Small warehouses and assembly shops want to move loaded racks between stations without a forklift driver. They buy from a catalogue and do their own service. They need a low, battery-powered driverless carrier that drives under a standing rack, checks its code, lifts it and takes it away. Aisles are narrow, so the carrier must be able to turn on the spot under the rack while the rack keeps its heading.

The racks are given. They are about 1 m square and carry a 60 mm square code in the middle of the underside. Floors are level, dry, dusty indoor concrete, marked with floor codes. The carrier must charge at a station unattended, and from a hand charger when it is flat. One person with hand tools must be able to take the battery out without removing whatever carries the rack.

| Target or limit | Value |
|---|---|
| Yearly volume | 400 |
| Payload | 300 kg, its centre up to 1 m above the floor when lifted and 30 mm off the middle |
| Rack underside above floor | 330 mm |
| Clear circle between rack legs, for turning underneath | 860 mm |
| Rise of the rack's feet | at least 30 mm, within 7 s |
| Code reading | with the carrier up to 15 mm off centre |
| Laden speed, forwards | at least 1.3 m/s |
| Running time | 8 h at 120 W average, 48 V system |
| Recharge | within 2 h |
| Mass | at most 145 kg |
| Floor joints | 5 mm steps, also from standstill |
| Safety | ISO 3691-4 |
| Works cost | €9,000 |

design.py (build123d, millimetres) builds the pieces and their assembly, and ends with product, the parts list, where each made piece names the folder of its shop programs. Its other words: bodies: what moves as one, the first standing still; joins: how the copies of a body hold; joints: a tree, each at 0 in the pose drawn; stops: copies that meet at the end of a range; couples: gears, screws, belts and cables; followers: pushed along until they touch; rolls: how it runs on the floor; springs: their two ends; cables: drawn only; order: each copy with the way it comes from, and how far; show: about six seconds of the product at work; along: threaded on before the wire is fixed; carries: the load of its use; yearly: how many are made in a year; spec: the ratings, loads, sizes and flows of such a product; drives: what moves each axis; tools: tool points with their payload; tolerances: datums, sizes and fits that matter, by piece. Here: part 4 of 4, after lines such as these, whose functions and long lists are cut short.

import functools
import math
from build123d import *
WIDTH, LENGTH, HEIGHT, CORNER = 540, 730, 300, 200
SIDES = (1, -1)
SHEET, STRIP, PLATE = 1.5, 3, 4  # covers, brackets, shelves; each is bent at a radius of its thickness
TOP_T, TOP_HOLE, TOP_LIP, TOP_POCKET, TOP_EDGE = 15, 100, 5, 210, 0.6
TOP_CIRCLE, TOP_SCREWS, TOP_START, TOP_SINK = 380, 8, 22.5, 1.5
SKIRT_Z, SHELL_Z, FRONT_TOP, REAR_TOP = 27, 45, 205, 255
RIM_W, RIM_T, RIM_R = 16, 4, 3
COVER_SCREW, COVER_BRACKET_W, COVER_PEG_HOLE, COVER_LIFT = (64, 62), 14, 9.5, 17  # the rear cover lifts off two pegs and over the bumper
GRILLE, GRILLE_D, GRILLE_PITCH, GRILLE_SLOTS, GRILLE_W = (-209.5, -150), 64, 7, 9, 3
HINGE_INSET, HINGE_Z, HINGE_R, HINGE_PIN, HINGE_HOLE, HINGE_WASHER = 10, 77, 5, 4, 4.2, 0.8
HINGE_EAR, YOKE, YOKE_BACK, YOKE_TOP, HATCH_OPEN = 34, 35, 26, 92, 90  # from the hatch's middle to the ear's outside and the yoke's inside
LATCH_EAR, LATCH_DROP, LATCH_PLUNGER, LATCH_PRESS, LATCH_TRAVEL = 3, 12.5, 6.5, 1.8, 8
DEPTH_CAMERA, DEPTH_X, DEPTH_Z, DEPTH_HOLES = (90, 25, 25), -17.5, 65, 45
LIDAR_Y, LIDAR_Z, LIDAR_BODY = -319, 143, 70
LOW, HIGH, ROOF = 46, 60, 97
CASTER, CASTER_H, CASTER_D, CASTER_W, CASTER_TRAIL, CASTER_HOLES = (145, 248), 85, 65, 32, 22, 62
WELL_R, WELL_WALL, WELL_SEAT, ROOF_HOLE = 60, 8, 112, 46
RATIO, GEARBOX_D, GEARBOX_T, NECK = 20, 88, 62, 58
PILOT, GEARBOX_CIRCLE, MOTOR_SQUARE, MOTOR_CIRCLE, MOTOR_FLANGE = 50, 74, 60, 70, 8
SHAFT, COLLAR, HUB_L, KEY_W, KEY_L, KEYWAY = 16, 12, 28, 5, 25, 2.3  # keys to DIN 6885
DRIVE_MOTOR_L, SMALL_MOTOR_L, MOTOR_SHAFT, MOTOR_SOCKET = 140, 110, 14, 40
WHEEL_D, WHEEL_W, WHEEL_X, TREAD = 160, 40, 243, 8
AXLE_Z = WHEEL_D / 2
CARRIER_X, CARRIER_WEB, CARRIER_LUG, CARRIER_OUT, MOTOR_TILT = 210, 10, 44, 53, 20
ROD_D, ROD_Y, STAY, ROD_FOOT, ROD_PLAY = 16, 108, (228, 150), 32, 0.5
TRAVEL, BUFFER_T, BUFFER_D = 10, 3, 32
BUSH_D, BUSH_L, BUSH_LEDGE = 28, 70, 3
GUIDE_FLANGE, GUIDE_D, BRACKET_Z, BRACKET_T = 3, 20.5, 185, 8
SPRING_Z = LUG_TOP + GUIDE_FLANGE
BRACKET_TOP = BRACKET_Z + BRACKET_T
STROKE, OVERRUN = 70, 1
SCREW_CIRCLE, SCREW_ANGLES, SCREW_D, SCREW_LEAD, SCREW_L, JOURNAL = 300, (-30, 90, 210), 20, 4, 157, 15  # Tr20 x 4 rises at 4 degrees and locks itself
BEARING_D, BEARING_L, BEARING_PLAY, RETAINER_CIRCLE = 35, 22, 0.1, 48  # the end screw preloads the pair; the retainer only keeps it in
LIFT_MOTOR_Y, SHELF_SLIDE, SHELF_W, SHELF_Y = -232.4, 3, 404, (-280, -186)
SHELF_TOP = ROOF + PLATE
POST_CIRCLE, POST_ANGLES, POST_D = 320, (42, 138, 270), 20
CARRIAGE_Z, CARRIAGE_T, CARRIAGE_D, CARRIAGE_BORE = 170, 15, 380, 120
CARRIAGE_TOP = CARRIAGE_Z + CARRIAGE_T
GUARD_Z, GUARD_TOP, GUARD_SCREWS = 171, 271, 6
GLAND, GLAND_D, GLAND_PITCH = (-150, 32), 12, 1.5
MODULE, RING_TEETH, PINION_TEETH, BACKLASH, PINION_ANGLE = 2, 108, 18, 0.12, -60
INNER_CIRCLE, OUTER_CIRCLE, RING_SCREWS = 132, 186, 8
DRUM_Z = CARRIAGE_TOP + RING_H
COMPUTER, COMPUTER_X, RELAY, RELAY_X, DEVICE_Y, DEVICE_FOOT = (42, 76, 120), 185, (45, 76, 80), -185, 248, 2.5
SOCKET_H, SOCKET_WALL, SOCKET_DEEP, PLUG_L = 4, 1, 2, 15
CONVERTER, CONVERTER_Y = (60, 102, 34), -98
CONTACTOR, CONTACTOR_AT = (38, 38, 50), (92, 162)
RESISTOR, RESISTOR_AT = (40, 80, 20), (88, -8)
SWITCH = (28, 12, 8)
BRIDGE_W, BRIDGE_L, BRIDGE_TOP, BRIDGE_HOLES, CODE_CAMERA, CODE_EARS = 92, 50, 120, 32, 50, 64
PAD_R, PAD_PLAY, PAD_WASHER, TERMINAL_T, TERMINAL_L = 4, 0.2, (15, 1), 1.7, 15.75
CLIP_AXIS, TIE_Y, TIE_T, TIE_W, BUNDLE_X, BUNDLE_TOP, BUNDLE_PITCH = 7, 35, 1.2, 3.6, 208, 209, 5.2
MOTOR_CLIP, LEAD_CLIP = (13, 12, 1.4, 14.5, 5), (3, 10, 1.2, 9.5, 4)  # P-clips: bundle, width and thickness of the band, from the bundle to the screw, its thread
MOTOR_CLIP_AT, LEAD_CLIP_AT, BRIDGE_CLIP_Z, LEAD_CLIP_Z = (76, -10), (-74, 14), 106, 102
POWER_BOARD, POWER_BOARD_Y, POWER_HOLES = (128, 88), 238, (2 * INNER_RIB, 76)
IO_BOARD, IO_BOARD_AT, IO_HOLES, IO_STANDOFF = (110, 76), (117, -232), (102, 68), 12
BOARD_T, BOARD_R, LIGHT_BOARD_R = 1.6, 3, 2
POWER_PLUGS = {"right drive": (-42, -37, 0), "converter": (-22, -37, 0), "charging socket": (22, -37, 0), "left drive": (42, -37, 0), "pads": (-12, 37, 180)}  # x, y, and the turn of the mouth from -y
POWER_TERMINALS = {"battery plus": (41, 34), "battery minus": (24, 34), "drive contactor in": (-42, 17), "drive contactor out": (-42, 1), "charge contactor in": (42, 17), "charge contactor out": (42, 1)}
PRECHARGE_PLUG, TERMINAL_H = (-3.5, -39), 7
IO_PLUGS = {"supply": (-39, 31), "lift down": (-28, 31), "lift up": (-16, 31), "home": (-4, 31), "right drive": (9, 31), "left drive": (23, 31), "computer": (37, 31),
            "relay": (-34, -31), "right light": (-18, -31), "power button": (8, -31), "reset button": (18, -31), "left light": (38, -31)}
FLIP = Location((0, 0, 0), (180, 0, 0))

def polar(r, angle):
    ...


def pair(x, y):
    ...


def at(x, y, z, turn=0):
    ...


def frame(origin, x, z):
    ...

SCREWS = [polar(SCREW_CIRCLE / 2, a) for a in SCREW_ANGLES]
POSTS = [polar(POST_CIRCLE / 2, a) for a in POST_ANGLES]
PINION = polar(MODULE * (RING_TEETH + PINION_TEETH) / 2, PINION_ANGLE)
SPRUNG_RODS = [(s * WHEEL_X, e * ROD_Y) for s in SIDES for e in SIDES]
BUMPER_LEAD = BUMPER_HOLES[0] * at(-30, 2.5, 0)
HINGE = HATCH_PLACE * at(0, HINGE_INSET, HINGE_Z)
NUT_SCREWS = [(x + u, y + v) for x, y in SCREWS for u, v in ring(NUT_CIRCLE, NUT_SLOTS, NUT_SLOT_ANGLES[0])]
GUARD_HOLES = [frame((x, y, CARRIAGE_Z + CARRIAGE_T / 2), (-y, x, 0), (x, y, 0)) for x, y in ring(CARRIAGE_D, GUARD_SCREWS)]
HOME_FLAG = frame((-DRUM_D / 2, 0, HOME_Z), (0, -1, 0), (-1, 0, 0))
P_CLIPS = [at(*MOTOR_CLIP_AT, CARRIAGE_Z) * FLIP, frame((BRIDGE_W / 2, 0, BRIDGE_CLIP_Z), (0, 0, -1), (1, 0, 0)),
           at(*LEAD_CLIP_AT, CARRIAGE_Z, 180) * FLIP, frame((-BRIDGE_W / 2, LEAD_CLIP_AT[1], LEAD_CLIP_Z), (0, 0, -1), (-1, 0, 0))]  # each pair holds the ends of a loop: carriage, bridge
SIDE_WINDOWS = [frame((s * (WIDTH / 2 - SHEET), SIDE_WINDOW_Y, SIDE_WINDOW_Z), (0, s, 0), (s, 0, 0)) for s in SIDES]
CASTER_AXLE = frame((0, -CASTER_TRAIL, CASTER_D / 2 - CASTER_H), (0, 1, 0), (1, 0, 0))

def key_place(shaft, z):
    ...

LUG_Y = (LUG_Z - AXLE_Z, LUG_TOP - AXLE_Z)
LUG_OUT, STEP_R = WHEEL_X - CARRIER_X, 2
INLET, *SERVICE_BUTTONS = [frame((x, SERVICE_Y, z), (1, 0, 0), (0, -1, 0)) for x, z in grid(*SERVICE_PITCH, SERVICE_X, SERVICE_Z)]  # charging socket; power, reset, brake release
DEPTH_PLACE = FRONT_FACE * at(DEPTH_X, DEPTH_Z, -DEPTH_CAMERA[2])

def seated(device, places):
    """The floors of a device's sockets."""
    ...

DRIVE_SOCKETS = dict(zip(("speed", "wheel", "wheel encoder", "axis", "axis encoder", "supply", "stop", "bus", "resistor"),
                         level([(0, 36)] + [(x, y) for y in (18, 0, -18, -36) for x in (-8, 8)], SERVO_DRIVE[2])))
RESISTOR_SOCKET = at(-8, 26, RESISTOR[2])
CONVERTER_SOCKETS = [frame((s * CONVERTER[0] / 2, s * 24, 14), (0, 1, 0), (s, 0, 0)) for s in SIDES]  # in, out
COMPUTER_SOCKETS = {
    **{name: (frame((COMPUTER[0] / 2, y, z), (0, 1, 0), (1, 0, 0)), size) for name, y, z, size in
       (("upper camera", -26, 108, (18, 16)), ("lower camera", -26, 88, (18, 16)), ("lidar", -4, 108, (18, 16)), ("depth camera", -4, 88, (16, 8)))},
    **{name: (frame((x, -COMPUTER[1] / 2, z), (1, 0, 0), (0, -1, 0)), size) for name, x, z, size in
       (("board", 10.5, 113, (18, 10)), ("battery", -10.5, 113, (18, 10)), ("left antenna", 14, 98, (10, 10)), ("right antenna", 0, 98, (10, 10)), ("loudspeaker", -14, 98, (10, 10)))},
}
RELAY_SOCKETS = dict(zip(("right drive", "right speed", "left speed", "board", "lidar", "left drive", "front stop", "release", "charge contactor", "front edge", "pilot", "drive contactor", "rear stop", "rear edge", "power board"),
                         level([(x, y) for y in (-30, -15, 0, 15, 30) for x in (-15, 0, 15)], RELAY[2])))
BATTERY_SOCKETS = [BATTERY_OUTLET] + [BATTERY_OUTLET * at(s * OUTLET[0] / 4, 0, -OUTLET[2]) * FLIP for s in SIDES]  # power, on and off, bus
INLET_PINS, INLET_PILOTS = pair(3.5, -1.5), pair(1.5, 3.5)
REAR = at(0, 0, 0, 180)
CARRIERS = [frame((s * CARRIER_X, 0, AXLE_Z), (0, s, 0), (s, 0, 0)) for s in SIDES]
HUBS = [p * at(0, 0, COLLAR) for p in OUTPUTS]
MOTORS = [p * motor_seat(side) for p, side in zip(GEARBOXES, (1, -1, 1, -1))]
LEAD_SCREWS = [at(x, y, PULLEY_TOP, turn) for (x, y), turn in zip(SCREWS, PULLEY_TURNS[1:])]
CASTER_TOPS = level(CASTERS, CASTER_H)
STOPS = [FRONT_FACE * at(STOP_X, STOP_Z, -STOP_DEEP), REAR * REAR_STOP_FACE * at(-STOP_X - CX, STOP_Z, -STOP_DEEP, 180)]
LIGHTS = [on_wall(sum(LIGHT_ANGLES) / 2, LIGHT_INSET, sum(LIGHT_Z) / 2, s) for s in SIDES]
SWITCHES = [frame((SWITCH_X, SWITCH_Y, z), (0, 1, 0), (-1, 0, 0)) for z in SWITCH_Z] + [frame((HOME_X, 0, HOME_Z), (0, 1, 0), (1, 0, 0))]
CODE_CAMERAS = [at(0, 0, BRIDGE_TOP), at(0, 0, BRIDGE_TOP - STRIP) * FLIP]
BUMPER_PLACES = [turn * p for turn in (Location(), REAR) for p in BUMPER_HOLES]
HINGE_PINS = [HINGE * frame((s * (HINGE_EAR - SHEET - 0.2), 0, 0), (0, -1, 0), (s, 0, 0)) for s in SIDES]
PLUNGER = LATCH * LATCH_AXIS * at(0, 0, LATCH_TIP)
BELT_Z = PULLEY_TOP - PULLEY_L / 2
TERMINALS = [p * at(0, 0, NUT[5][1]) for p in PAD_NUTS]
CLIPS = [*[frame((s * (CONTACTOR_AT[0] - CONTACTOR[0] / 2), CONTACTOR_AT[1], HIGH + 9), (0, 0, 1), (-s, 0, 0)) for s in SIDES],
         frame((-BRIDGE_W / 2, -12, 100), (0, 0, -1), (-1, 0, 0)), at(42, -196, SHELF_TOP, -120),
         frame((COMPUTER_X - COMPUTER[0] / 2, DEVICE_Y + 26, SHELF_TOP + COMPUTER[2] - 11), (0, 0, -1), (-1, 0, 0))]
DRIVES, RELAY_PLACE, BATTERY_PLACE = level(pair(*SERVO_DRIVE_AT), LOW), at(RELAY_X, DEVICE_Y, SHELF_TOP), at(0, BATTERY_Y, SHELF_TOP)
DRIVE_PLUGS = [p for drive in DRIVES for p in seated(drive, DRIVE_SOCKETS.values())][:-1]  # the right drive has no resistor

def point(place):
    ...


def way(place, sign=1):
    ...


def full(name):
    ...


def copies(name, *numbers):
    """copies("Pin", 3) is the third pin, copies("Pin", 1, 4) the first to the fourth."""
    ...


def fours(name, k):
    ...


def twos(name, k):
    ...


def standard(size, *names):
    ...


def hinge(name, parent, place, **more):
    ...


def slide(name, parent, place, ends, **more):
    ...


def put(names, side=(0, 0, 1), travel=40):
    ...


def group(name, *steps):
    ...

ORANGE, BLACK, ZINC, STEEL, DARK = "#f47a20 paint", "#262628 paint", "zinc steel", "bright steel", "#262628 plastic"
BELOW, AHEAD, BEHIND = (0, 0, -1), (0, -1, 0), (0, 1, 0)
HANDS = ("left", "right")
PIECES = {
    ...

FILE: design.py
    **standard("ISO4762 M5x20", "Keeper screw"),
    **standard("ISO4762 M5x25", "Lead nut screw"),
    **standard("ISO4762 M6x16", "Caster screw", "Hub screw", "Gearbox screw", "Home flag screw"),
    **standard("ISO4762 M8x30", "Ring screw"),
    **standard("ISO4762 M8x90", "Drum bolt"),
    **standard("ISO7380 M4x12", "Guard screw", "Bumper screw"),
    **standard("ISO7380 M5x8", "Panel screw", "Deck screw", "Cover screw"),
    **standard("ISO7380 M6x10", "Battery screw"),
    **standard("ISO7380 M6x16", "Shelf screw", "Post screw"),
    **standard("ISO7380 M8x20", "Bracket screw"),
    **standard("ISO4017 M6x20", "Jack screw"),
    "Latch screw": {"bought": "ISO10642 M3x12", "finish": ORANGE},
    **standard("ISO10642 M5x16", "Tray screw"),
    **standard("ISO10642 M6x20", "Carrier screw"),
    **standard("ISO10642 M8x20", "Foot screw"),
    full("Plate screw"): {"bought": "ISO10642 M10x25", "finish": "#606063 paint"},
    **standard("TAPPING 2.9x9.5", "Light screw"),
    **standard("ISO4032 M4", "Code camera nut"),
    **standard("ISO4035 M6", "Jack nut"),
    **standard("ISO10511 M3", "Latch nut"),
    **standard("ISO7089 M5", "Lead nut washer"),
    **standard("NYLON M4", "Hinge washer"),
    **standard("DIN6799 3.2", "Hinge clip"),
    **standard("STANDOFF M3x12", "Standoff"),
}

# The four gearmotors are numbered left wheel, right wheel, lift, turntable
SERVOS = ["Wheel motor-1", "Wheel motor-2", "Axis motor-1", "Axis motor-2"]
ROTORS = ["Wheel motor rotor-1", "Wheel motor rotor-2", "Axis motor rotor-1", "Axis motor rotor-2"]
DRIVEN = ["left wheel", "right wheel", "drive pulley", "pinion"]
ROTOR_BODIES = ["left motor", "right motor", "lift motor", "turntable motor"]
CARRIAGE_CLIPS = ["Motor cable clip-1", "Switch lead clip-1", "Motor clip screw-1", "Lead clip screw-1"]
HUB_PIECES = ["Wheel hub-1", "Wheel hub-2", "Drive pulley-1", "Pinion-1"]


def gearmotor_case(k):
    return [f"Gearbox case-{k}", SERVOS[k - 1], *fours("Motor screw", k)]


BODIES = {
    "chassis": ["Base-1"],
    **{f"{hand} suspension": [f"Wheel carrier-{k}", *gearmotor_case(k), *fours("Carrier screw", k), *twos("Wheel bush", k), *twos("Spring guide", k)] for k, hand in enumerate(HANDS, 1)},
    **{name: [f"Gearbox output-{k}", f"Key-{k}", HUB_PIECES[k - 1], f"End washer-{k}", *copies("Hub screw", k)] + [f"Tyre-{k}"] * (k < 3) for k, name in enumerate(DRIVEN, 1)},
    **{name: [ROTORS[k - 1], f"Gearbox input-{k}"] for k, name in enumerate(ROTOR_BODIES, 1)},
    **{f"caster {k} fork": [f"Caster fork-{k}"] for k in range(1, 5)},
    **{f"caster wheel {k}": [f"Caster wheel-{k}"] for k in range(1, 9)},
    **{f"screw {k}": [f"Lead screw-{k}", f"Key-{4 + k}", f"Screw pulley-{k}", f"Screw bearing inner ring-{k}", f"End washer-{4 + k}", *copies("Hub screw", 4 + k)] for k in range(1, 4)},
    "lift": ["Carriage-1", *copies("Lead nut", 1, 3), *copies("Lead nut washer", 1, len(NUT_SCREWS)), *copies("Lead nut screw", 1, len(NUT_SCREWS)), "Cable gland-1", *CARRIAGE_CLIPS, *copies("Post bush", 1, 3), *copies("Bush screw", 1, 12), "Lift guard-1", *copies("Guard screw", 1, GUARD_SCREWS),
             "Lift flag-1", "Home bracket-1", *copies("Angle screw", 1, 4), "Position switch-3", *twos("Switch screw", 3), *gearmotor_case(4), *fours("Gearbox screw", 2), "Slewing ring inner-1", *copies("Ring screw", 1, RING_SCREWS)],
    "turntable": ["Slewing ring outer-1", "Drum-1", *copies("Home flag screw", 1), "Disc-1", *copies("Drum bolt", 1, RING_SCREWS), "Top plate-1", *copies("Plate screw", 1, TOP_SCREWS)],
    "hatch": ["Hatch-1", *copies("Hatch ear", 1, 2)], "latch": ["Push latch plunger-1"], "front stop": ["Emergency stop head-1"], "rear stop": ["Emergency stop head-2"],
    "power button": ["Service button cap-1"], "reset button": ["Service button cap-2"], "release button": ["Release button cap-1"],
}

HATCH_PRESS = round(math.degrees(LATCH_PRESS / (FRONT_TOP - RIM_T - LATCH_DROP + LATCH_PLUNGER / 2 - HINGE_Z)), 1)
ACROSS = frame((0, 0, AXLE_Z), (0, 1, 0), (1, 0, 0))
JOINTS = [
    *[slide(f"{hand} suspension", "chassis", at(s * WHEEL_X, 0, AXLE_Z), [-TRAVEL, TRAVEL], holds_by="load") for s, hand in zip(SIDES, HANDS)],  # the springs press each wheel on the floor
    *[hinge(f"{hand} wheel", f"{hand} suspension", at(s * WHEEL_X, 0, 0) * ACROSS) for s, hand in zip(SIDES, HANDS)],
    *[hinge(f"caster {k} fork", "chassis", p) for k, p in enumerate(CASTER_TOPS, 1)],
    *[hinge(f"caster wheel {j}", f"caster {k} fork", p * CASTER_AXLE) for k, p in enumerate(CASTER_TOPS, 1) for j in (2 * k - 1, 2 * k)],
    slide("lift", "chassis", at(0, 0, CARRIAGE_Z), [-OVERRUN, STROKE + OVERRUN]),  # between sleeves and caps; the switches end the working stroke
    *[hinge(f"screw {k}", "chassis", p) for k, p in enumerate(LEAD_SCREWS, 1)],
    hinge("drive pulley", "chassis", at(0, LIFT_MOTOR_Y, BELT_Z)),
    hinge("turntable", "lift", at(0, 0, DRUM_Z)),
    hinge("pinion", "lift", HUBS[3]),
    *[hinge(name, parent, p) for name, parent, p in zip(ROTOR_BODIES, ("left suspension", "right suspension", "chassis", "lift"), MOTORS)],
    hinge("hatch", "chassis", HINGE * frame((0, 0, 0), (0, 1, 0), (1, 0, 0)), range=[-HATCH_PRESS, HATCH_OPEN], holds_by="hand"),  # a press at its top frees the latch, which pushes it ajar; the magnet keeps it shut
    slide("latch", "chassis", PLUNGER, [-LATCH_PRESS, LATCH_TRAVEL]),
    *[slide(name, "chassis", p, [-4, 0], holds_by="hand") for name, p in zip(("front stop", "rear stop"), STOPS)],  # each latches when pressed and is freed by a twist
    *[slide(name, "chassis", p, [-2.5, 0]) for name, p in zip(("power button", "reset button", "release button"), SERVICE_BUTTONS)],
]

COUPLES = [
    *[{"follows": f"screw {k}", "drive": "lift", "ratio": -360 / SCREW_LEAD, "between": [f"Lead screw-{k}", f"Lead nut-{k}"], "unit": True} for k in range(1, 4)],
    *[{"follows": "drive pulley", "drive": f"screw {k}", "between": ["Drive pulley-1", f"Screw pulley-{k}"], "belt": "Belt-1"} for k in range(1, 4)],
    {"follows": "pinion", "drive": "turntable", "ratio": -RING_TEETH / PINION_TEETH, "between": ["Pinion-1", "Slewing ring outer-1"]},
    *[{"follows": rotor, "drive": driven, "ratio": sign * RATIO, "between": [f"Gearbox input-{k}", f"Gearbox output-{k}"], "unit": True} for k, (rotor, driven, sign) in enumerate(zip(ROTOR_BODIES, DRIVEN, (1, -1, -1, 1)), 1)],
]

SHELL_FOOT_LUGS = {"Front": copies("Shell lug", 1, 4), "Rear": copies("Cover lug", 1, 2)}
SHELL_DECK_LUGS = {"Front": copies("Deck lug", 1, 2), "Rear": copies("Deck lug", 3, 6)}
CLIP_SEATS = ["Contactor-1", "Contactor-2", "Camera bridge-1", "Motor shelf-1", "Computer-1"]

JOINS = [
    *[[f"Tyre-{k}", f"Wheel hub-{k}", "overmould"] for k in (1, 2)],
    *[[f"Wheel bush-{k}", f"Wheel carrier-{(k + 1) // 2}", "glue"] for k in range(1, 5)],  # retaining compound, cured on the rods so that the bushes line up
    *[[f"Buffer-{k}", "Base-1", "glue"] for k in range(1, 5)],
    *[[f"Stop sleeve-{k}", "Base-1", "rests"] for k in range(1, 4)],
    *[[f"Standoff-{k}", "Motor shelf-1", "press"] for k in range(1, 5)],  # clinched
    *[[f"Cable tie-{k}", f"Top bracket-{(k + 1) // 2}", "tie"] for k in range(1, 5)],
    *[[f"Pad screw-{k}", f"Charging pad-{k}", "solder"] for k in (1, 2)],  # the current's way from pad to terminal doesn't depend on the clamp through the acetal
    # stitch welds, MAG; panel tabs are spot welded, the hinge's pieces TIG welded on a mandrel
    *[[f"{end} rim-1", f"{end} shell-1", "weld"] for end in ("Front", "Rear")],
    *[[lug, f"{end} shell-1", "weld"] for end, lugs in SHELL_FOOT_LUGS.items() for lug in lugs],
    *[[lug, f"{end} rim-1", "weld"] for end, lugs in SHELL_DECK_LUGS.items() for lug in lugs],
    ["Hinge yoke-1", "Front shell-1", "weld"], *[[ear, "Hatch-1", "weld"] for ear in copies("Hatch ear", 1, 2)],
    *[[piece, f"{hand} panel-1", "weld"] for k, hand in enumerate(("Left", "Right"), 1) for piece in (f"Step plate-{k}", *twos("Panel tab", k))],
    ["Deck wall-1", "Front deck-1", "weld"], ["Deck wall-1", "Upper deck-1", "weld"],
    *[[f"Deck pocket-{k}", "Front deck-1" if k < 3 else "Upper deck-1" if k < 5 else "Battery lid-1", "weld"] for k in range(1, 9)],
    # elastic polyurethane adhesive or foam tape
    *[[piece, "Front shell-1", "glue"] for piece in ("Stop recess-1", "Front window-1", *copies("Side window", 1, 2), *copies("Light diffuser", 1, 2))],
    ["Stop recess-2", "Rear shell-1", "glue"], ["Loudspeaker-1", "Front deck-1", "glue"],
    *[[f"Antenna-{k}", f"Side window-{k}", "glue"] for k in (1, 2)],
    *[[f"Bumper edge-{k}", f"Bumper carrier-{k}", "glue"] for k in (1, 2)],
    *[[f"Cable clip-{k}", seat, "glue"] for k, seat in enumerate(CLIP_SEATS, 1)],
]


OUTWARDS, INWARDS = way(PLUNGER), way(PLUNGER, -1)


def gearbox_steps(k):
    back = way(MOTORS[k - 1], -1)
    return [put([f"Gearbox case-{k}", f"Gearbox input-{k}", f"Gearbox output-{k}"]), put([SERVOS[k - 1], ROTORS[k - 1]], back), put(fours("Motor screw", k), back, DRIVE_MOTOR_L),
            put(f"Key-{k}", way(HUBS[k - 1] * key_place(SHAFT, 0)), 10)]


def hub_steps(k, hub):
    return [put(piece, way(HUBS[k - 1])) for piece in (hub, f"End washer-{k}", copies("Hub screw", k))]


def wheel_drive_steps(k):
    out = way(CARRIERS[k - 1])
    return [group(f"wheel {k}", put(f"Wheel hub-{k}"), {"put": [f"Tyre-{k}"], "in_place": "poured"}),  # the tyre is injection moulded onto the hub
            group(f"wheel drive {k}", *gearbox_steps(k), put(f"Wheel carrier-{k}", out, 60), put(fours("Carrier screw", k), out), put(twos("Wheel bush", k), travel=80), *hub_steps(k, f"@wheel {k}")),
            put(f"@wheel drive {k}", travel=200)]


def lead_screw_steps(k):
    """The screw drops through its pulley into the bearings."""
    return [group(f"lead screw {k}", put([f"Lead screw-{k}", f"Lead nut-{k}"]), put(f"Key-{4 + k}", way(LEAD_SCREWS[k - 1] * key_place(JOURNAL, 0)), 10)), put(f"@lead screw {k}", travel=80),
            put(f"End washer-{4 + k}", BELOW), put(copies("Hub screw", 4 + k), BELOW)]


def hinge_steps(k):
    pin = HINGE_PINS[k - 1]
    return [put(f"Hinge washer-{k}", BELOW, 15), put(f"Hinge pin-{k}", way(pin, -1), 15), put(f"Hinge clip-{k}", INWARDS, 10)]


def switch_steps(k):
    return [put(f"Position switch-{k}", way(SWITCHES[k - 1]), 15), put(twos("Switch screw", k), way(SWITCHES[k - 1]), 15)]


def shell_steps(k, end):
    inside = way(STOPS[k - 1], -1)
    return [put(f"{end} shell-1"), put(f"{end} rim-1"), put(SHELL_FOOT_LUGS[end], BELOW), put(SHELL_DECK_LUGS[end], BELOW), *[put("Hinge yoke-1", INWARDS)] * (end == "Front"),  # welded, then coated
            {"put": [f"Stop recess-{k}"], "path": [[5 * v for v in inside], [0, 0, -30], [120 * v for v in inside]]},
            put([f"Emergency stop-{k}", f"Emergency stop head-{k}"], way(STOPS[k - 1]), 70), put(f"Emergency stop nut-{k}", inside)]


def front_fittings(k):
    return [put(piece, way(LIGHTS[k - 1], -1), 20) for piece in (f"Light diffuser-{k}", f"Light board-{k}", twos("Light screw", k))] + [put(piece, way(SIDE_WINDOWS[k - 1], -1), 20) for piece in (f"Side window-{k}", f"Antenna-{k}")]


ORDER = [
    put("Base-1"),
    *[put([f"Caster plate-{k}", f"Caster fork-{k}", *twos("Caster wheel", k)], BELOW, 80) for k in range(1, 5)], put(copies("Caster screw", 1, 16), BELOW, 90),
    put(copies("Suspension rod", 1, 6) + copies("Guide post", 1, 3)), put(copies("Foot screw", 1, 9), BELOW),
    *[put([f"Screw bearing inner ring-{k}", f"Screw bearing outer ring-{k}"]) for k in range(1, 4)], put(copies("Bearing retainer", 1, 3)), put(copies("Retainer screw", 1, 12)),
    put(["Converter-1", *copies("Contactor", 1, 2), *copies("Servo drive", 1, 2), *copies("Drive plug", 1, len(DRIVE_PLUGS)), "Braking resistor-1", "Power board-1"]), put(copies("Device screw", 1, 12) + fours("Board screw", 1)),
    *[group(f"pad {k}", put(f"Charging pad-{k}"), put(f"Pad screw-{k}", BEHIND, 50)) for k in (1, 2)],
    group("charging contacts", put("Charging block-1"), put("@pad 1", BEHIND, 50), put("@pad 2", BEHIND, 50), put(copies("Pad washer", 1, 2), AHEAD), put(copies("Pad nut", 1, 2), AHEAD),
          put(copies("Ring terminal", 1, 2), AHEAD), put(copies("Pad nut", 3, 4), AHEAD)),
    put("@charging contacts"), put(copies("Block screw", 1, 2), travel=60),
    group("code cameras", put("Camera bridge-1"), put("Code camera-1"), put("Code camera-2", BELOW, 70), put(copies("Code camera screw", 1, 2)), put(copies("Code camera nut", 1, 2), BELOW, 70)),
    put("@code cameras"), put(copies("Bridge screw", 1, 4)), put("Motor cable clip-2", way(P_CLIPS[1]), 20), put("Motor clip screw-2", way(P_CLIPS[1]), 20),
    put("Switch lead clip-2", way(P_CLIPS[3]), 20), put("Lead clip screw-2", way(P_CLIPS[3]), 20),
    group("lift switches", put("Switch post-1"), *switch_steps(1), *switch_steps(2)), put("@lift switches"), put(copies("Switch post screw", 1, 2)),
    put(copies("Cover bracket", 1, 2)), put(copies("Shell screw", 5, 6) + copies("Cover peg screw", 1, 2)),
    put(copies("Buffer", 1, 4), travel=150), *wheel_drive_steps(1), *wheel_drive_steps(2),
    put(copies("Spring guide", 1, 4), travel=70), put(copies("Spring", 1, 4), travel=70), put(copies("Top bracket", 1, 2)), put(copies("Bracket screw", 1, 6)), put(copies("Deck post", 1, 2)),
    group("lift drive", *gearbox_steps(3), put("Motor shelf-1", BELOW, 60), put(fours("Gearbox screw", 1), BELOW), *hub_steps(3, "Drive pulley-1"), put(copies("Standoff", 1, 4), BELOW),
          *[put([f"{name}-{k}", f"{name} cap-{k}"], AHEAD, 50) for name, k in (("Service button", 1), ("Service button", 2), ("Release button", 1))], put("Charging socket-1", AHEAD),
          put([*copies("Service button nut", 1, 2), "Release button nut-1", "Charging socket nut-1"], BEHIND)),
    put("@lift drive", travel=80), put(copies("Screw pulley", 1, 3)),
    {"put": ["Belt-1"], "in_place": "wound"},  # the endless belt is hooked under the drive pulley and laid over the three others while nothing stands above them
    *[step for k in range(1, 4) for step in lead_screw_steps(k)],
    put("Jack nut-1", AHEAD), put("Jack screw-1", AHEAD), put(copies("Shelf screw", 1, 4)), put("IO board-1"), put(fours("Board screw", 2)),
    put(copies("Stop sleeve", 1, 3), travel=220), *[put(f"Cable clip-{k}", way(p), 10) for k, p in enumerate(CLIPS[:4], 1)],
    group("turntable drive", *gearbox_steps(4), *hub_steps(4, "Pinion-1")),
    group("home switch", put("Home bracket-1"), *switch_steps(3)),
    group("carriage", put("Carriage-1"), put("@turntable drive", BELOW, 60), put(fours("Gearbox screw", 2)), put(CARRIAGE_CLIPS[:2], BELOW), put(CARRIAGE_CLIPS[2:], BELOW),
          put(["Slewing ring inner-1", "Slewing ring outer-1"]), put(copies("Ring screw", 1, RING_SCREWS)), put("Lift flag-1", BELOW), put(twos("Angle screw", 1), BELOW), put("@home switch"), put(twos("Angle screw", 2)),
          put("Cable gland-1"), put("Lift guard-1", travel=110), *[put(copies("Guard screw", k), way(p), 20) for k, p in enumerate(GUARD_HOLES, 1)]),
    # The three nuts are run to one height within 0.05, on a gauge block from each screw's faced boss. The carriage lands on them, and each slot lies over one of their holes.
    put("@carriage", travel=250), put(copies("Lead nut washer", 1, len(NUT_SCREWS)), travel=100), put(copies("Lead nut screw", 1, len(NUT_SCREWS)), travel=100),
    put(copies("Post bush", 1, 3), travel=130), put(copies("Bush screw", 1, 12), travel=100), put(copies("Post cap", 1, 3)), put(copies("Post screw", 1, 3)),
    put("Battery tray-1", BEHIND, 180), put(copies("Tray screw", 1, 4)), put(copies("Keeper", 1, 2)), put(copies("Keeper screw", 1, 2)),
    put(["Computer-1", "Safety relay-1", *copies("Relay plug", 1, len(RELAY_SOCKETS))]), put(copies("Tray device screw", 1, 4), travel=140), put("Cable clip-5", way(CLIPS[4]), 10),
    group("front sensors", put("Sensor bracket-1"), put("Lidar-1"), put(copies("Lidar screw", 1, 3), BELOW, 15), put("Depth camera-1", AHEAD), put(copies("Depth camera screw", 1, 2), BEHIND, 15)),
    put("@front sensors", AHEAD, 100), put(copies("Sensor bracket screw", 1, 2)),
    {"put": copies("Cable tie", 1, 4), "in_place": "tied"},  # once the harness is laid
    group("hatch", put("Hatch-1"), put(copies("Hatch ear", 1, 2), INWARDS)),
    group("front shell", *shell_steps(1, "Front"), put("Front window-1", BEHIND), *front_fittings(1), *front_fittings(2),
          put(["Push latch-1", "Push latch plunger-1"], BELOW), put(copies("Latch screw", 1, 2)), put(copies("Latch nut", 1, 2), BELOW), put("@hatch", OUTWARDS), *hinge_steps(1), *hinge_steps(2)),
    put("@front shell", AHEAD, 280), put(copies("Shell screw", 1, 4), travel=220),
    put("Bumper carrier-1", AHEAD, 60), put("Bumper carrier-2", BEHIND, 60), *[put(copies("Bumper screw", k), way(p), 20) for k, p in enumerate(BUMPER_PLACES, 1)], put("Bumper edge-1", AHEAD, 60), put("Bumper edge-2", BEHIND, 60),
    *[step for k, (hand, s) in enumerate(zip(("Left", "Right"), SIDES), 1) for step in (
        group(f"{hand.lower()} side", put(f"{hand} panel-1"), put(f"Step plate-{k}", (-s, 0, 0)), put(twos("Panel tab", k), (-s, 0, 0))), put(f"@{hand.lower()} side", (s, 0, 0)), put(twos("Thumb screw", k), (s, 0, 0)))],
    put(copies("Panel screw", 1, 4), travel=80),
    group("deck", put("Front deck-1"), put("Deck wall-1"), put("Upper deck-1"), put(copies("Deck pocket", 1, 4), BELOW), put("Loudspeaker-1", BELOW)),
    put("@deck", travel=120), put(copies("Deck screw", 1, 4)),
    group("drum", put("Drum-1"), put(copies("Home flag screw", 1), way(HOME_FLAG))), put("@drum", travel=80),
    put("Disc-1"), put(copies("Drum bolt", 1, RING_SCREWS), travel=100), put("Top plate-1"), put(copies("Plate screw", 1, TOP_SCREWS)),
    # Battery and rear cover go in under the plate, as in service
    put(["Battery-1", "Battery power plug-1", *copies("Battery signal plug", 1, 2)], BEHIND, 200), put(copies("Battery screw", 1, 2), BEHIND),
    group("battery lid", put("Battery lid-1"), put(copies("Deck pocket", 5, 8), BELOW)),
    group("rear cover", *shell_steps(2, "Rear"), put("@battery lid"), put(copies("Deck screw", 5, 8))),
    {"put": ["@rear cover"], "path": [[0, 0, COVER_LIFT], [0, 240, 0]]}, put(copies("Cover screw", 1, 2), BEHIND),
]


def located(places, z, d, zone):
    return [{"at": [round(x, 3), round(y, 3), z], "d": d, "size": "H7", "position": zone, "ra": 1.6} for x, y in places]

TOLERANCES = {
    "Base": {"general": "ISO 2768-mK", "datums": [[CASTER[0] + WELL_R, CASTER[1], ROOF], [*POSTS[2], HIGH - 10]],
             "features": located(SPRUNG_RODS, LOW - 7, ROD_D, 0.06) + located(POSTS, HIGH - 10, POST_D, 0.12) + located(SCREWS, HIGH - 10, BEARING_D, 0.12)},
    "Carriage": {"general": "ISO 2768-mK", "datums": [[0, CARRIAGE_BORE / 2 + 20, CARRIAGE_T], [0, 0, CARRIAGE_T / 2]],
                 "features": located([PINION], CARRIAGE_T / 2, PILOT, 0.09)},
    "Wheel carrier": {"general": "ISO 2768-mK", "datums": [[PILOT, 0, 0], [0, 0, CARRIER_WEB / 2]], "features": located(pair(ROD_Y, LUG_Y[1] - BUSH_L / 2), LUG_OUT, BUSH_D, 0.03)},
}


def plug(place, body="chassis"):
    return body, place


def cable(d, start, *between, end, finish="black rubber"):
    """From one socket to another; the points between lie on the chassis, unless they name a body."""
    ends = [[body, point(place), way(place, sign)] for (body, place), sign in ((start, 1), (end, -1))]
    return {"d": d, "finish": finish, "through": [ends[0], *[[p[0], list(p[1:])] if len(p) == 4 else ["chassis", list(p)] for p in between], ends[1]]}


def facing(origin, direction):
    return Plane(origin, z_dir=direction).location


def socket(device, place, plug_length=0):
    return plug(seated(device, [place])[0] * at(0, 0, plug_length))


def on_drive(side, name):
    return socket(DRIVES[SIDES.index(side)], DRIVE_SOCKETS[name], PLUG_L)


def on_computer(name):
    return socket(at(COMPUTER_X, DEVICE_Y, SHELF_TOP), COMPUTER_SOCKETS[name][0])


def on_battery(k, along=0):
    return socket(BATTERY_PLACE, BATTERY_SOCKETS[k] * at(along, 0, 0), PLUG_L)


def on_relay(name):
    return socket(RELAY_PLACE, RELAY_SOCKETS[name], PLUG_L)


def on_converter(k):
    return socket(at(0, CONVERTER_Y, HIGH, 90), CONVERTER_SOCKETS[k])


def on_motor(k, body, encoder=False):
    return plug(MOTORS[k] * at(MOTOR_SQUARE / 2 + 7.5, -7 if encoder else 7, MOTOR_SOCKET - (DRIVE_MOTOR_L if k < 2 else SMALL_MOTOR_L)), body)


def on_contactor(side, across):
    return plug(at(side * (CONTACTOR_AT[0] + across), CONTACTOR_AT[1], HIGH + CONTACTOR[2] + 4))


def on_coil(side):
    return plug(facing((side * (CONTACTOR_AT[0] + CONTACTOR[0] / 2), CONTACTOR_AT[1], HIGH + 38), (side, 0, 0)))


def on_power_board(name, along=0):
    x, y, turn = POWER_PLUGS[name]
    return plug(at(x, POWER_BOARD_Y + y, HIGH + BOARD_T + 4, turn) * facing((along, -4, 0), AHEAD))


def on_terminal(name, direction):
    """The wire's ring terminal lies flat on it."""
    return plug(at(0, POWER_BOARD_Y, HIGH + BOARD_T) * facing((*POWER_TERMINALS[name], TERMINAL_H), direction))


def on_pad(k):
    return plug(TERMINALS[k] * facing((TERMINAL_L, 0, 2.4), (1, 0, 0)))


def on_io_board(name):
    return plug(at(*IO_BOARD_AT, ROOF + IO_STANDOFF + BOARD_T) * at(*IO_PLUGS[name], 1))


def on_switch(k, body="chassis"):
    return plug(SWITCHES[k] * facing((SWITCH[0] / 2, 0, SWITCH[2] / 2), (1, 0, 0)), body)


def on_lidar(side):
    return plug(facing((side * LIDAR_BODY / 2, LIDAR_Y + 18, LIDAR_Z + 22), (side, 0, 0)))


def behind(place, deep):
    return plug(place * at(0, 0, -deep) * FLIP)


def through(clip, across, up):
    return [point(clip * at(across, y, up)) for y in (-6, 6)]


def side_run(side, slot):
    """Under the two ties of a top bracket, from the front to the rear; four lie in a layer."""
    layer, across = divmod(slot, 4)
    return [(side * round(BUNDLE_X + BUNDLE_PITCH * (across + 0.5), 1), y, round(BRACKET_TOP + BUNDLE_PITCH * (layer + 0.5), 1)) for y in (-TIE_Y, 0, TIE_Y)]


def middle_run(slot):
    """From the switches to the I/O board: it lies on the converter and passes the belt above the motor shelf."""
    across, up = polar(1.8, 120 * slot)
    return [*through(CLIPS[2], across, CLIP_AXIS + up), (-36 + 4 * slot, -62, 99), (8 + 4 * slot, -124, 98), (20 + 4 * slot, -168, 104), *through(CLIPS[3], across, CLIP_AXIS + up)]


def battery_run(layer):
    """Between battery and computer, from the front to the rear."""
    return through(CLIPS[4], -2 * layer, CLIP_AXIS)[::-1]


def lift_loop(shift):
    """From the carriage's clip to the bridge's, which stand 60 to 128 apart: 185 long, it rolls inside the belt and stays above it."""
    axis, x0, x1 = MOTOR_CLIP[2] + MOTOR_CLIP[0] / 2, MOTOR_CLIP_AT[0] + shift, BRIDGE_W / 2 + 8 + shift
    upper = [*through(P_CLIPS[0], shift, axis)[::-1], (x0 - 1, 56, 160), (x0 - 6, 71, 146)]
    return [*[("lift", *p) for p in upper], (x1 + 6, 71, 118), (x1 + 2, 53, 104), *through(P_CLIPS[1], 0, axis + shift)[::-1]]


def home_loop():
    """The home switch's lead, from the carriage's clip to the bridge's, which stand 70 to 139 apart: 190 long, it rolls inside the belt and stays above it."""
    axis, x0, x1 = LEAD_CLIP[2] + LEAD_CLIP[0] / 2, LEAD_CLIP_AT[0], -BRIDGE_W / 2 - 3
    upper = [*through(P_CLIPS[2], 0, axis), (x0, 60, 165), (x0 + 5, 91, 150)]
    return [*[("lift", *p) for p in upper], (x1 - 6, 91, 119), (x1 - 1, 60, 104), *through(P_CLIPS[3], 0, axis)]


HOME_DROP = [("lift", *GLAND, CARRIAGE_TOP + z) for z in (20, 0, -CARRIAGE_T)]
HEAVY, SIGNAL, SAFE = "orange rubber", "grey rubber", "yellow rubber"

# On and off: one pole of the power button works the switch in the battery's BMS, so that every rail is dead when it is off; the other warns the computer.
# 48 V, 25 A (60 A peak), 40 A fuse in the pack: battery > 6 mm2 > power board > drive contactor > a 15 A fuse for each dual servo drive.
#   The left drive runs the left wheel and the turntable, the right one the right wheel and the lift.
#   Each motor has two cables: three phases of 1.5 mm2, and its encoder with its 24 V brake.
#   What the battery doesn't take of the braking energy, the left drive's chopper puts into the resistor from 57 V on; both drives hang on one bus.
# 48 V, 17.5 A: charging pads > ideal diode > 25 A fuse > charge contactor > battery. Diode and contactor each keep the pads dead.
#   The safety relay closes the contactor only while the wheels stand, the power board senses a charger and the hand charger's socket is empty, and frees the drives only when its mirror contact says that it is open.
#   After each charge the station switches off first, and pads that stay live betray a shorted diode.
# 48 V, 17.5 A: charging socket behind the hatch > 25 A fuse > battery. It needs no control, so it wakes a flat pack and feeds the converter meanwhile.
#   Its cable's two cores of 2 mm2 have thin ETFE insulation, which stands their heat and keeps the cable at 5 mm.
#   The charger's plug bridges the socket's pilot contacts. The safety relay frees the drives only while it reads their 8k2, so a plug and a broken lead both hold the robot.
# 24 V, 6 A: 5 A fuse > converter > four fuses on the I/O board > computer; safety relay, with all brakes and both contactors' coils; drive logic; switches and lights.
#   The computer feeds and reads the lidar (24 V), the code cameras (12 V) and the depth camera (5 V), and drives the loudspeaker.
#   It talks CAN to the I/O board, both drives, the safety relay and the battery. The I/O board reads the three position switches and the power and reset buttons.
#   It also passes the signals of both lift switches straight on to the safety relay, on two cores of the relay's cable.
# Stop: the lidar's two safe outputs, both stop buttons and both bumper edges > safety relay > a cable to each drive with the quick stop, two STO channels, the brakes' 24 V and the wheel brake's release.
#   Lidar and stop buttons drop the quick stop first: the motors brake at 0.8 m/s2 (345 N laden, of 597 N of grip) and stop from 1.5 m/s in 1.63 m, reaction included.
#   STO and the brakes follow at standstill, after 2.2 s at the latest, or as soon as a wheel lags the ramp. An edge brings both at once.
#   After a stop button, an edge or a fault the relay also opens the drive contactor and the precharge relay, reads the mirror contact back, and waits for the reset button.
# Speed: each drive loops its wheel's sine-cosine encoder through to the safety relay, which stops the robot above 1.5 m/s ahead, 0.1 m/s astern or 0.4 m/s2 in a curve.
#   It frees the way astern only while both lift switches see the flag. With the lift fully up neither does, so either may fail.
#   From the same speeds it selects the lidar's field, by three two-channel outputs in the lidar's cable: 0.15, 0.3, 0.7, 1.5 and 3.1 m beyond the bumper up to 0.1, 0.3, 0.6, 1 and 1.5 m/s,
#   which holds the laden stop on a dusty floor (friction 0.3) that falls 5 %, and one field for each way of turning. Astern, the rear edge stops it within 8 mm.
# Brake release: the NO and NC contacts of the latching button behind the hatch go to the safety relay, which takes contacts that disagree as a fault.
#   It frees the wheel brakes only with STO on, and drops them on a stop button, an edge or more than 0.3 m/s. The robot is then pushed by hand.
# Service: the battery's three plugs are pulled from behind before it slides out. The rear stop button's lead hangs in a loop beside the tray; it is 375 long, and the cover's way takes 200.
# Each cable holds all its cores, but those of the battery, the contactors' main terminals and the pads, which are single. Its plugs grip its sheath.
CABLES = [
    cable(6, on_battery(0, 6), (110, 344, 106), (97, 331, 80), (55, 304, 70), end=on_terminal("battery plus", BEHIND), finish=HEAVY),
    cable(6, on_battery(0, -6), (99, 344, 106), (88, 331, 81), (43, 312, 74), end=on_terminal("battery minus", BEHIND)),
    *[cable(5, on_terminal(f"{name} contactor in", (s, 0, 0)), (s * 68, 240, 65), (s * 78, 205, 74), (s * 67, 187, 99), (s * 81, 189, 140), (s * 97, 173, 141), end=on_contactor(s, 10), finish=HEAVY) for s, name in zip(SIDES, ("charge", "drive"))],
    *[cable(5, on_terminal(f"{name} contactor out", (s, 0, 0)), (s * 67, 222, 71), (s * 57, 192, 85), (s * 43, 184, 127), (s * 69, 169, 140), end=on_contactor(s, -10), finish=HEAVY) for s, name in zip(SIDES, ("charge", "drive"))],
    cable(4, on_power_board("pads", -3.6), (8, 299, 60), (51, 305, 56), (54, 319, 65), end=on_pad(0), finish=HEAVY),
    cable(4, on_power_board("pads", 3.6), (-19, 290, 65), (-52, 305, 63), (-54, 318, 67), end=on_pad(1), finish=HEAVY),
    cable(7, on_power_board("left drive"), (46, 184, 66), (66, 162, 69), (69, 120, 69), (99, 64, 69), (132, -3, 126), (150, -33, 140), (157, -64, 144), (173, -114, 166), (176, -126, 159), end=on_drive(1, "supply"), finish=HEAVY),
    cable(7, on_power_board("right drive"), (-49, 179, 66), (-66, 162, 69), (-70, 118, 69), (-104, 64, 66), (-146, -5, 136), (-200, -64, 160), (-200, -114, 170), end=on_drive(-1, "supply"), finish=HEAVY),
    cable(5, socket(at(*RESISTOR_AT, LOW), RESISTOR_SOCKET), (138, -28, 126), (197, -66, 144), (203, -130, 166), end=on_drive(1, "resistor"), finish=HEAVY),
    cable(5, on_power_board("converter"), (-26, 176, 65), (-34, 153, 62), (-43, 110, 60), (-34, 2, 65), end=on_converter(0), finish=HEAVY),
    cable(5, on_power_board("charging socket"), (27, 175, 64), (36, 154, 62), (42, 110, 61), (34, -1, 62), (69, -85, 61), (69, -149, 77), (63, -183, 117), (96, -226, 156), end=behind(INLET * at(0, INLET_PINS[0][1], 0), 25), finish=HEAVY),
    cable(5, on_converter(1), (29, -155, 89), (39, -162, 118), (67, -184, 141), end=on_io_board("supply"), finish="red rubber"),

    cable(7, on_motor(0, "left suspension"), ("left suspension", 172, 82, 150), (173, 15, 145), (185, -41, 157), (188, -61, 169), (181, -92, 158), end=on_drive(1, "wheel")),
    cable(6, on_motor(0, "left suspension", True), ("left suspension", 187, 82, 150), (192, 15, 147), (199, -66, 168), (196, -87, 162), end=on_drive(1, "wheel encoder"), finish=SIGNAL),
    cable(7, on_motor(1, "right suspension"), ("right suspension", -187, 82, 150), (-192, 15, 147), (-198, -56, 169), (-195, -85, 165), end=on_drive(-1, "wheel")),
    cable(6, on_motor(1, "right suspension", True), ("right suspension", -172, 82, 150), (-173, 15, 145), (-182, -34, 157), (-180, -89, 160), end=on_drive(-1, "wheel encoder"), finish=SIGNAL),
    cable(7, on_motor(2, "chassis"), (-111, -188, 141), (-104, -172, 146), (-108, -159, 150), (-189, -116, 159), end=on_drive(-1, "axis")),
    cable(6, on_motor(2, "chassis", True), (-103, -178, 128), (-106, -147, 143), (-174, -115, 156), end=on_drive(-1, "axis encoder"), finish=SIGNAL),
    cable(7, on_motor(3, "lift"), ("lift", 0, -69, 150), ("lift", 58, -51, 158), *lift_loop(3), (67, -27, 106), (85, -37, 114), (117, -46, 129), (161, -61, 154), (173, -72, 160), (177, -94, 166), (178, -108, 159), end=on_drive(1, "axis")),
    cable(6, on_motor(3, "lift", True), ("lift", 0, -67, 139), ("lift", 53, -47, 155), *lift_loop(-3.5), (69, -30, 120), (138, -38, 130), (204, -82, 165), (198, -106, 161), end=on_drive(1, "axis encoder"), finish=SIGNAL),
    cable(5, on_io_board("left drive"), (168, -164, 165), end=on_drive(1, "bus"), finish=SIGNAL),
    cable(5, on_io_board("right drive"), (24, -203, 171), (-86, -204, 172), end=on_drive(-1, "bus"), finish=SIGNAL),

    cable(5, on_io_board("computer"), (202, -158, 180), (220, -72, 201), (219, -54, 201), (220, -44, 197), *side_run(1, 2), (219, 78, 201), (212, 137, 203), end=on_computer("board"), finish=SIGNAL),
    cable(5, on_lidar(1), (123, -240, 179), (190, -169, 190), (215, -81, 197), *side_run(1, 3), (223, 151, 204), end=on_computer("lidar"), finish="blue rubber"),
    cable(4, plug(DEPTH_PLACE * facing((DEPTH_CAMERA[0] / 2, 0, 12), (1, 0, 0))), (86, -284, 151), (192, -183, 182), (225, -58, 201), *side_run(1, 6), (223, 52, 201), (228, 139, 204), end=on_computer("depth camera")),
    cable(5, plug(CODE_CAMERAS[0] * facing((12, CODE_CAMERA / 2, 20), BEHIND)), (115, 167, 168), (168, 182, 200), (217, 182, 219), (226, 212, 213), end=on_computer("upper camera"), finish="blue rubber"),
    cable(5, plug(CODE_CAMERAS[1] * facing((12, -CODE_CAMERA / 2, 20), AHEAD)), (92, 151, 147), (167, 170, 189), (222, 184, 194), (227, 210, 190), end=on_computer("lower camera"), finish="blue rubber"),
    cable(2, behind(SIDE_WINDOWS[0] * at(-12, 0, 0), SHEET + 1), (210, -80, 194), (215, -57, 200), *side_run(1, 5), (208, 144, 200), end=on_computer("left antenna")),
    cable(2, behind(SIDE_WINDOWS[1] * at(12, 0, 0), SHEET + 1), (-211, -84, 192), (-216, -61, 205), *side_run(-1, 9), (-137, 179, 187), (-60, 193, 150), (88, 187, 168), (147, 177, 188), end=on_computer("right antenna")),
    cable(3, behind(at(*GRILLE, FRONT_TOP - SHEET), 22), (-208, -148, 172), (-210, -67, 196), *side_run(-1, 4), (-196, 113, 202), (-151, 171, 196), (-46, 185, 152), (98, 187, 165), end=on_computer("loudspeaker")),

    cable(5, on_io_board("relay"), (7, -230, 182), (-74, -223, 172), (-156, -192, 168), (-205, -134, 171), (-216, -76, 197), *side_run(-1, 2), (-214, 172, 213), (-202, 231, 210), end=on_relay("board"), finish=SIGNAL),
    cable(4, behind(STOPS[0], 34), (-163, -236, 175), (-216, -146, 170), (-220, -110, 192), *side_run(-1, 3), (-227, 91, 200), (-224, 181, 210), end=on_relay("front stop"), finish=SAFE),
    cable(3, behind(BUMPER_LEAD, -STRIP), (-30, -338, 38), (-28, -312, 38), (-36, -296, 61), (-57, -297, 93), (-81, -292, 136), (-131, -257, 164), (-220, -141, 171), (-218, -93, 194), *side_run(-1, 7), (-223, 114, 204), (-220, 196, 206), end=on_relay("front edge"), finish=SAFE),
    cable(5, on_lidar(-1), (-184, -193, 173), (-211, -156, 171), (-204, -79, 199), (-215, -48, 202), *side_run(-1, 5), (-216, 61, 205), (-208, 141, 213), end=on_relay("lidar"), finish=SAFE),
    cable(3, behind(SERVICE_BUTTONS[2] * at(3, 3, 0), 37), (42, -236, 167), (-37, -230, 174), (-118, -223, 176), (-213, -139, 171), (-217, -97, 197), *side_run(-1, 6), (-212, 140, 210), end=on_relay("release"), finish=SAFE),
    cable(3, behind(INLET * at(0, INLET_PILOTS[0][1], 0), 25), (83, -256, 167), (-31, -237, 178), (-125, -226, 179), (-192, -176, 175), (-222, -135, 182), (-224, -110, 195), (-225, -75, 201), *side_run(-1, 10), (-216, 122, 210), end=on_relay("pilot"), finish=SAFE),
    cable(4, behind(STOPS[1], 34), (-196, 197, 149), (-197, 199, 134), (-234, 221, 67), (-225, 263, 69), (-196, 311, 198), (-195, 311, 209), (-197, 297, 220), end=on_relay("rear stop"), finish=SAFE),
    cable(3, behind(REAR * BUMPER_LEAD, -STRIP), (30, 338, 38), (12, 316, 41), (-80, 319, 45), (-146, 326, 52), (-174, 325, 99), (-188, 309, 167), (-185, 296, 208), (-185, 284, 208), end=on_relay("rear edge"), finish=SAFE),
    cable(5, on_drive(-1, "stop"), (-187, -118, 177), (-197, -83, 188), (-215, -42, 196), *side_run(-1, 1), (-214, 80, 201), (-212, 149, 206), (-201, 212, 214), end=on_relay("right drive"), finish=SAFE),
    cable(5, on_drive(-1, "speed"), (-190, -67, 171), (-209, -47, 194), *side_run(-1, 0), (-201, 131, 204), (-186, 205, 218), end=on_relay("right speed"), finish=SAFE),
    cable(5, on_drive(1, "stop"), (209, -67, 197), *side_run(1, 1), (186, 112, 202), (114, 174, 175), (-68, 188, 155), (-134, 191, 188), (-157, 208, 217), (-168, 226, 213), end=on_relay("left drive"), finish=SAFE),
    cable(5, on_drive(1, "speed"), (208, -51, 192), *side_run(1, 0), (198, 93, 193), (145, 161, 194), (61, 180, 161), (-61, 182, 160), (-127, 178, 194), (-165, 209, 216), end=on_relay("left speed"), finish=SAFE),
    cable(4, on_relay("drive contactor"), (-166, 252, 215), (-150, 209, 194), end=on_coil(-1), finish=SAFE),
    cable(4, on_relay("charge contactor"), (-165, 235, 216), (-146, 196, 193), (-86, 189, 150), (17, 184, 136), (87, 188, 147), (131, 170, 116), end=on_coil(1), finish=SAFE),
    cable(4, on_relay("power board"), (-168, 275, 209), (-143, 197, 171), (-45, 190, 115), (-23, 193, 96), end=plug(at(PRECHARGE_PLUG[0], POWER_BOARD_Y + PRECHARGE_PLUG[1], HIGH + BOARD_T + 1)), finish=SAFE),

    cable(3, on_switch(0), (-80, 8, 92), *middle_run(0), (61, -211, 129), (81, -206, 134), end=on_io_board("lift down"), finish=SIGNAL),
    cable(3, on_switch(1), (-80, 12, 131), *middle_run(1), (62, -208, 132), (89, -204, 139), end=on_io_board("lift up"), finish=SIGNAL),
    cable(3, on_switch(2, "lift"), ("lift", -122, 32, 230), ("lift", -143, 37, 221), *HOME_DROP, ("lift", -138, 20, 153), ("lift", -108, -4, 160), ("lift", -82, -5, 165), *home_loop(), *middle_run(2), (68, -217, 131), (101, -209, 141), end=on_io_board("home"), finish=SIGNAL),
    cable(4, behind(LIGHTS[0], BOARD_T), (184, -251, 170), end=on_io_board("left light"), finish=SIGNAL),
    cable(4, behind(LIGHTS[1], BOARD_T), (-213, -258, 184), (-44, -256, 175), (37, -264, 173), end=on_io_board("right light"), finish=SIGNAL),
    cable(3, behind(SERVICE_BUTTONS[0] * at(-3, -3, 0), 37), (106, -256, 147), (122, -257, 134), end=on_io_board("power button"), finish=SIGNAL),
    cable(3, behind(SERVICE_BUTTONS[1] * at(3, 3, 0), 37), (126, -240, 128), (131, -237, 157), (139, -264, 152), end=on_io_board("reset button"), finish=SIGNAL),
    cable(3, behind(SERVICE_BUTTONS[0] * at(3, 3, 0), 37), (185, -183, 183), (206, -84, 185), (208, -56, 197), *side_run(1, 4), (205, 127, 206), (163, 201, 211), *battery_run(1), (147, 332, 215), end=on_battery(1), finish="red rubber"),
    cable(4, on_computer("battery"), (167, 195, 214), (151, 196, 211), (145, 218, 208), *battery_run(-1), (152, 314, 215), (139, 340, 222), end=on_battery(2), finish=SIGNAL),
]

product = {
    "name": "Under-ride lifting AGV, 300 kg",
    "yearly": 400,
    "pieces": PIECES,
    "bodies": BODIES,
    "joins": JOINS,
    "joints": JOINTS,
    "couples": COUPLES,
    "stops": [{"joint": f"{hand} suspension", "at": end, "between": between} for k, hand in enumerate(HANDS, 1)
              for end, between in ((-TRAVEL, [f"Wheel carrier-{k}", f"Buffer-{2 * k}"]), (TRAVEL, [f"Spring guide-{2 * k}", f"Top bracket-{k}"]))]
             + [{"joint": "lift", "at": end, "between": ["Post bush-1", stop]} for end, stop in ((-OVERRUN, "Stop sleeve-1"), (STROKE + OVERRUN, "Post cap-1"))]
             + [{"joint": "hatch", "at": HATCH_OPEN, "between": ["Hatch ear-1", "Hinge yoke-1"]}],
    "followers": [{"joint": "latch", "between": ["Push latch plunger-1", "Hatch-1"], "toward": 1}],
    "springs": [{"copy": f"Spring-{k + 1}", "from": [f"{HANDS[k // 2]} suspension", [x, y, SPRING_Z]], "to": ["chassis", [x, y, BRACKET_Z]]} for k, (x, y) in enumerate(SPRUNG_RODS)],
    "drives": [  # wheels and turntable are rated at their motors' torque, less the gears' losses; the lift and all peaks are limits set in the drives
        *[{"joint": f"{hand} wheel", "by": [SERVOS[k], ROTORS[k]], "rated": 22, "peak": 45, "speed": 1075, "brake": True} for k, hand in enumerate(HANDS)],
        {"joint": "lift", "by": [SERVOS[2], ROTORS[2]], "rated": 4000, "peak": 6000, "speed": 13, "brake": True},
        {"joint": "turntable", "by": [SERVOS[3], ROTORS[3]], "rated": 65, "peak": 130, "speed": 150, "brake": True},
    ],
    "tools": [{"on": "Top plate-1", "at": [TOP_HOLE / 2 + 5, 0, HEIGHT], "payload_kg": 300}],
    "carries": [{"on": ["Top plate-1"], "newtons": 2950}],
    "rolls": {"along": list(AHEAD), "wheels": [[f"{hand} wheel", f"Tyre-{k}"] for k, hand in enumerate(HANDS, 1)] + [[f"caster wheel {k}", f"Caster wheel-{k}"] for k in range(1, 9)]},
    "cables": CABLES,
    "tolerances": TOLERANCES,
    "order": ORDER,
    "show": [
        {"move": {"roll": 400}, "seconds": 1.5},
        {"move": {"lift": STROKE}, "seconds": 2},
        {"move": {"turntable": 180}, "seconds": 2},
        {"move": {"roll": 0}, "seconds": 1.5},
        {"move": {"lift": 0}, "seconds": 1.5},
    ],
    "spec": {"size": [750, 540, 300], "grams": 131000, "volts": 48, "watts": 120, "run_hours": 8},
}
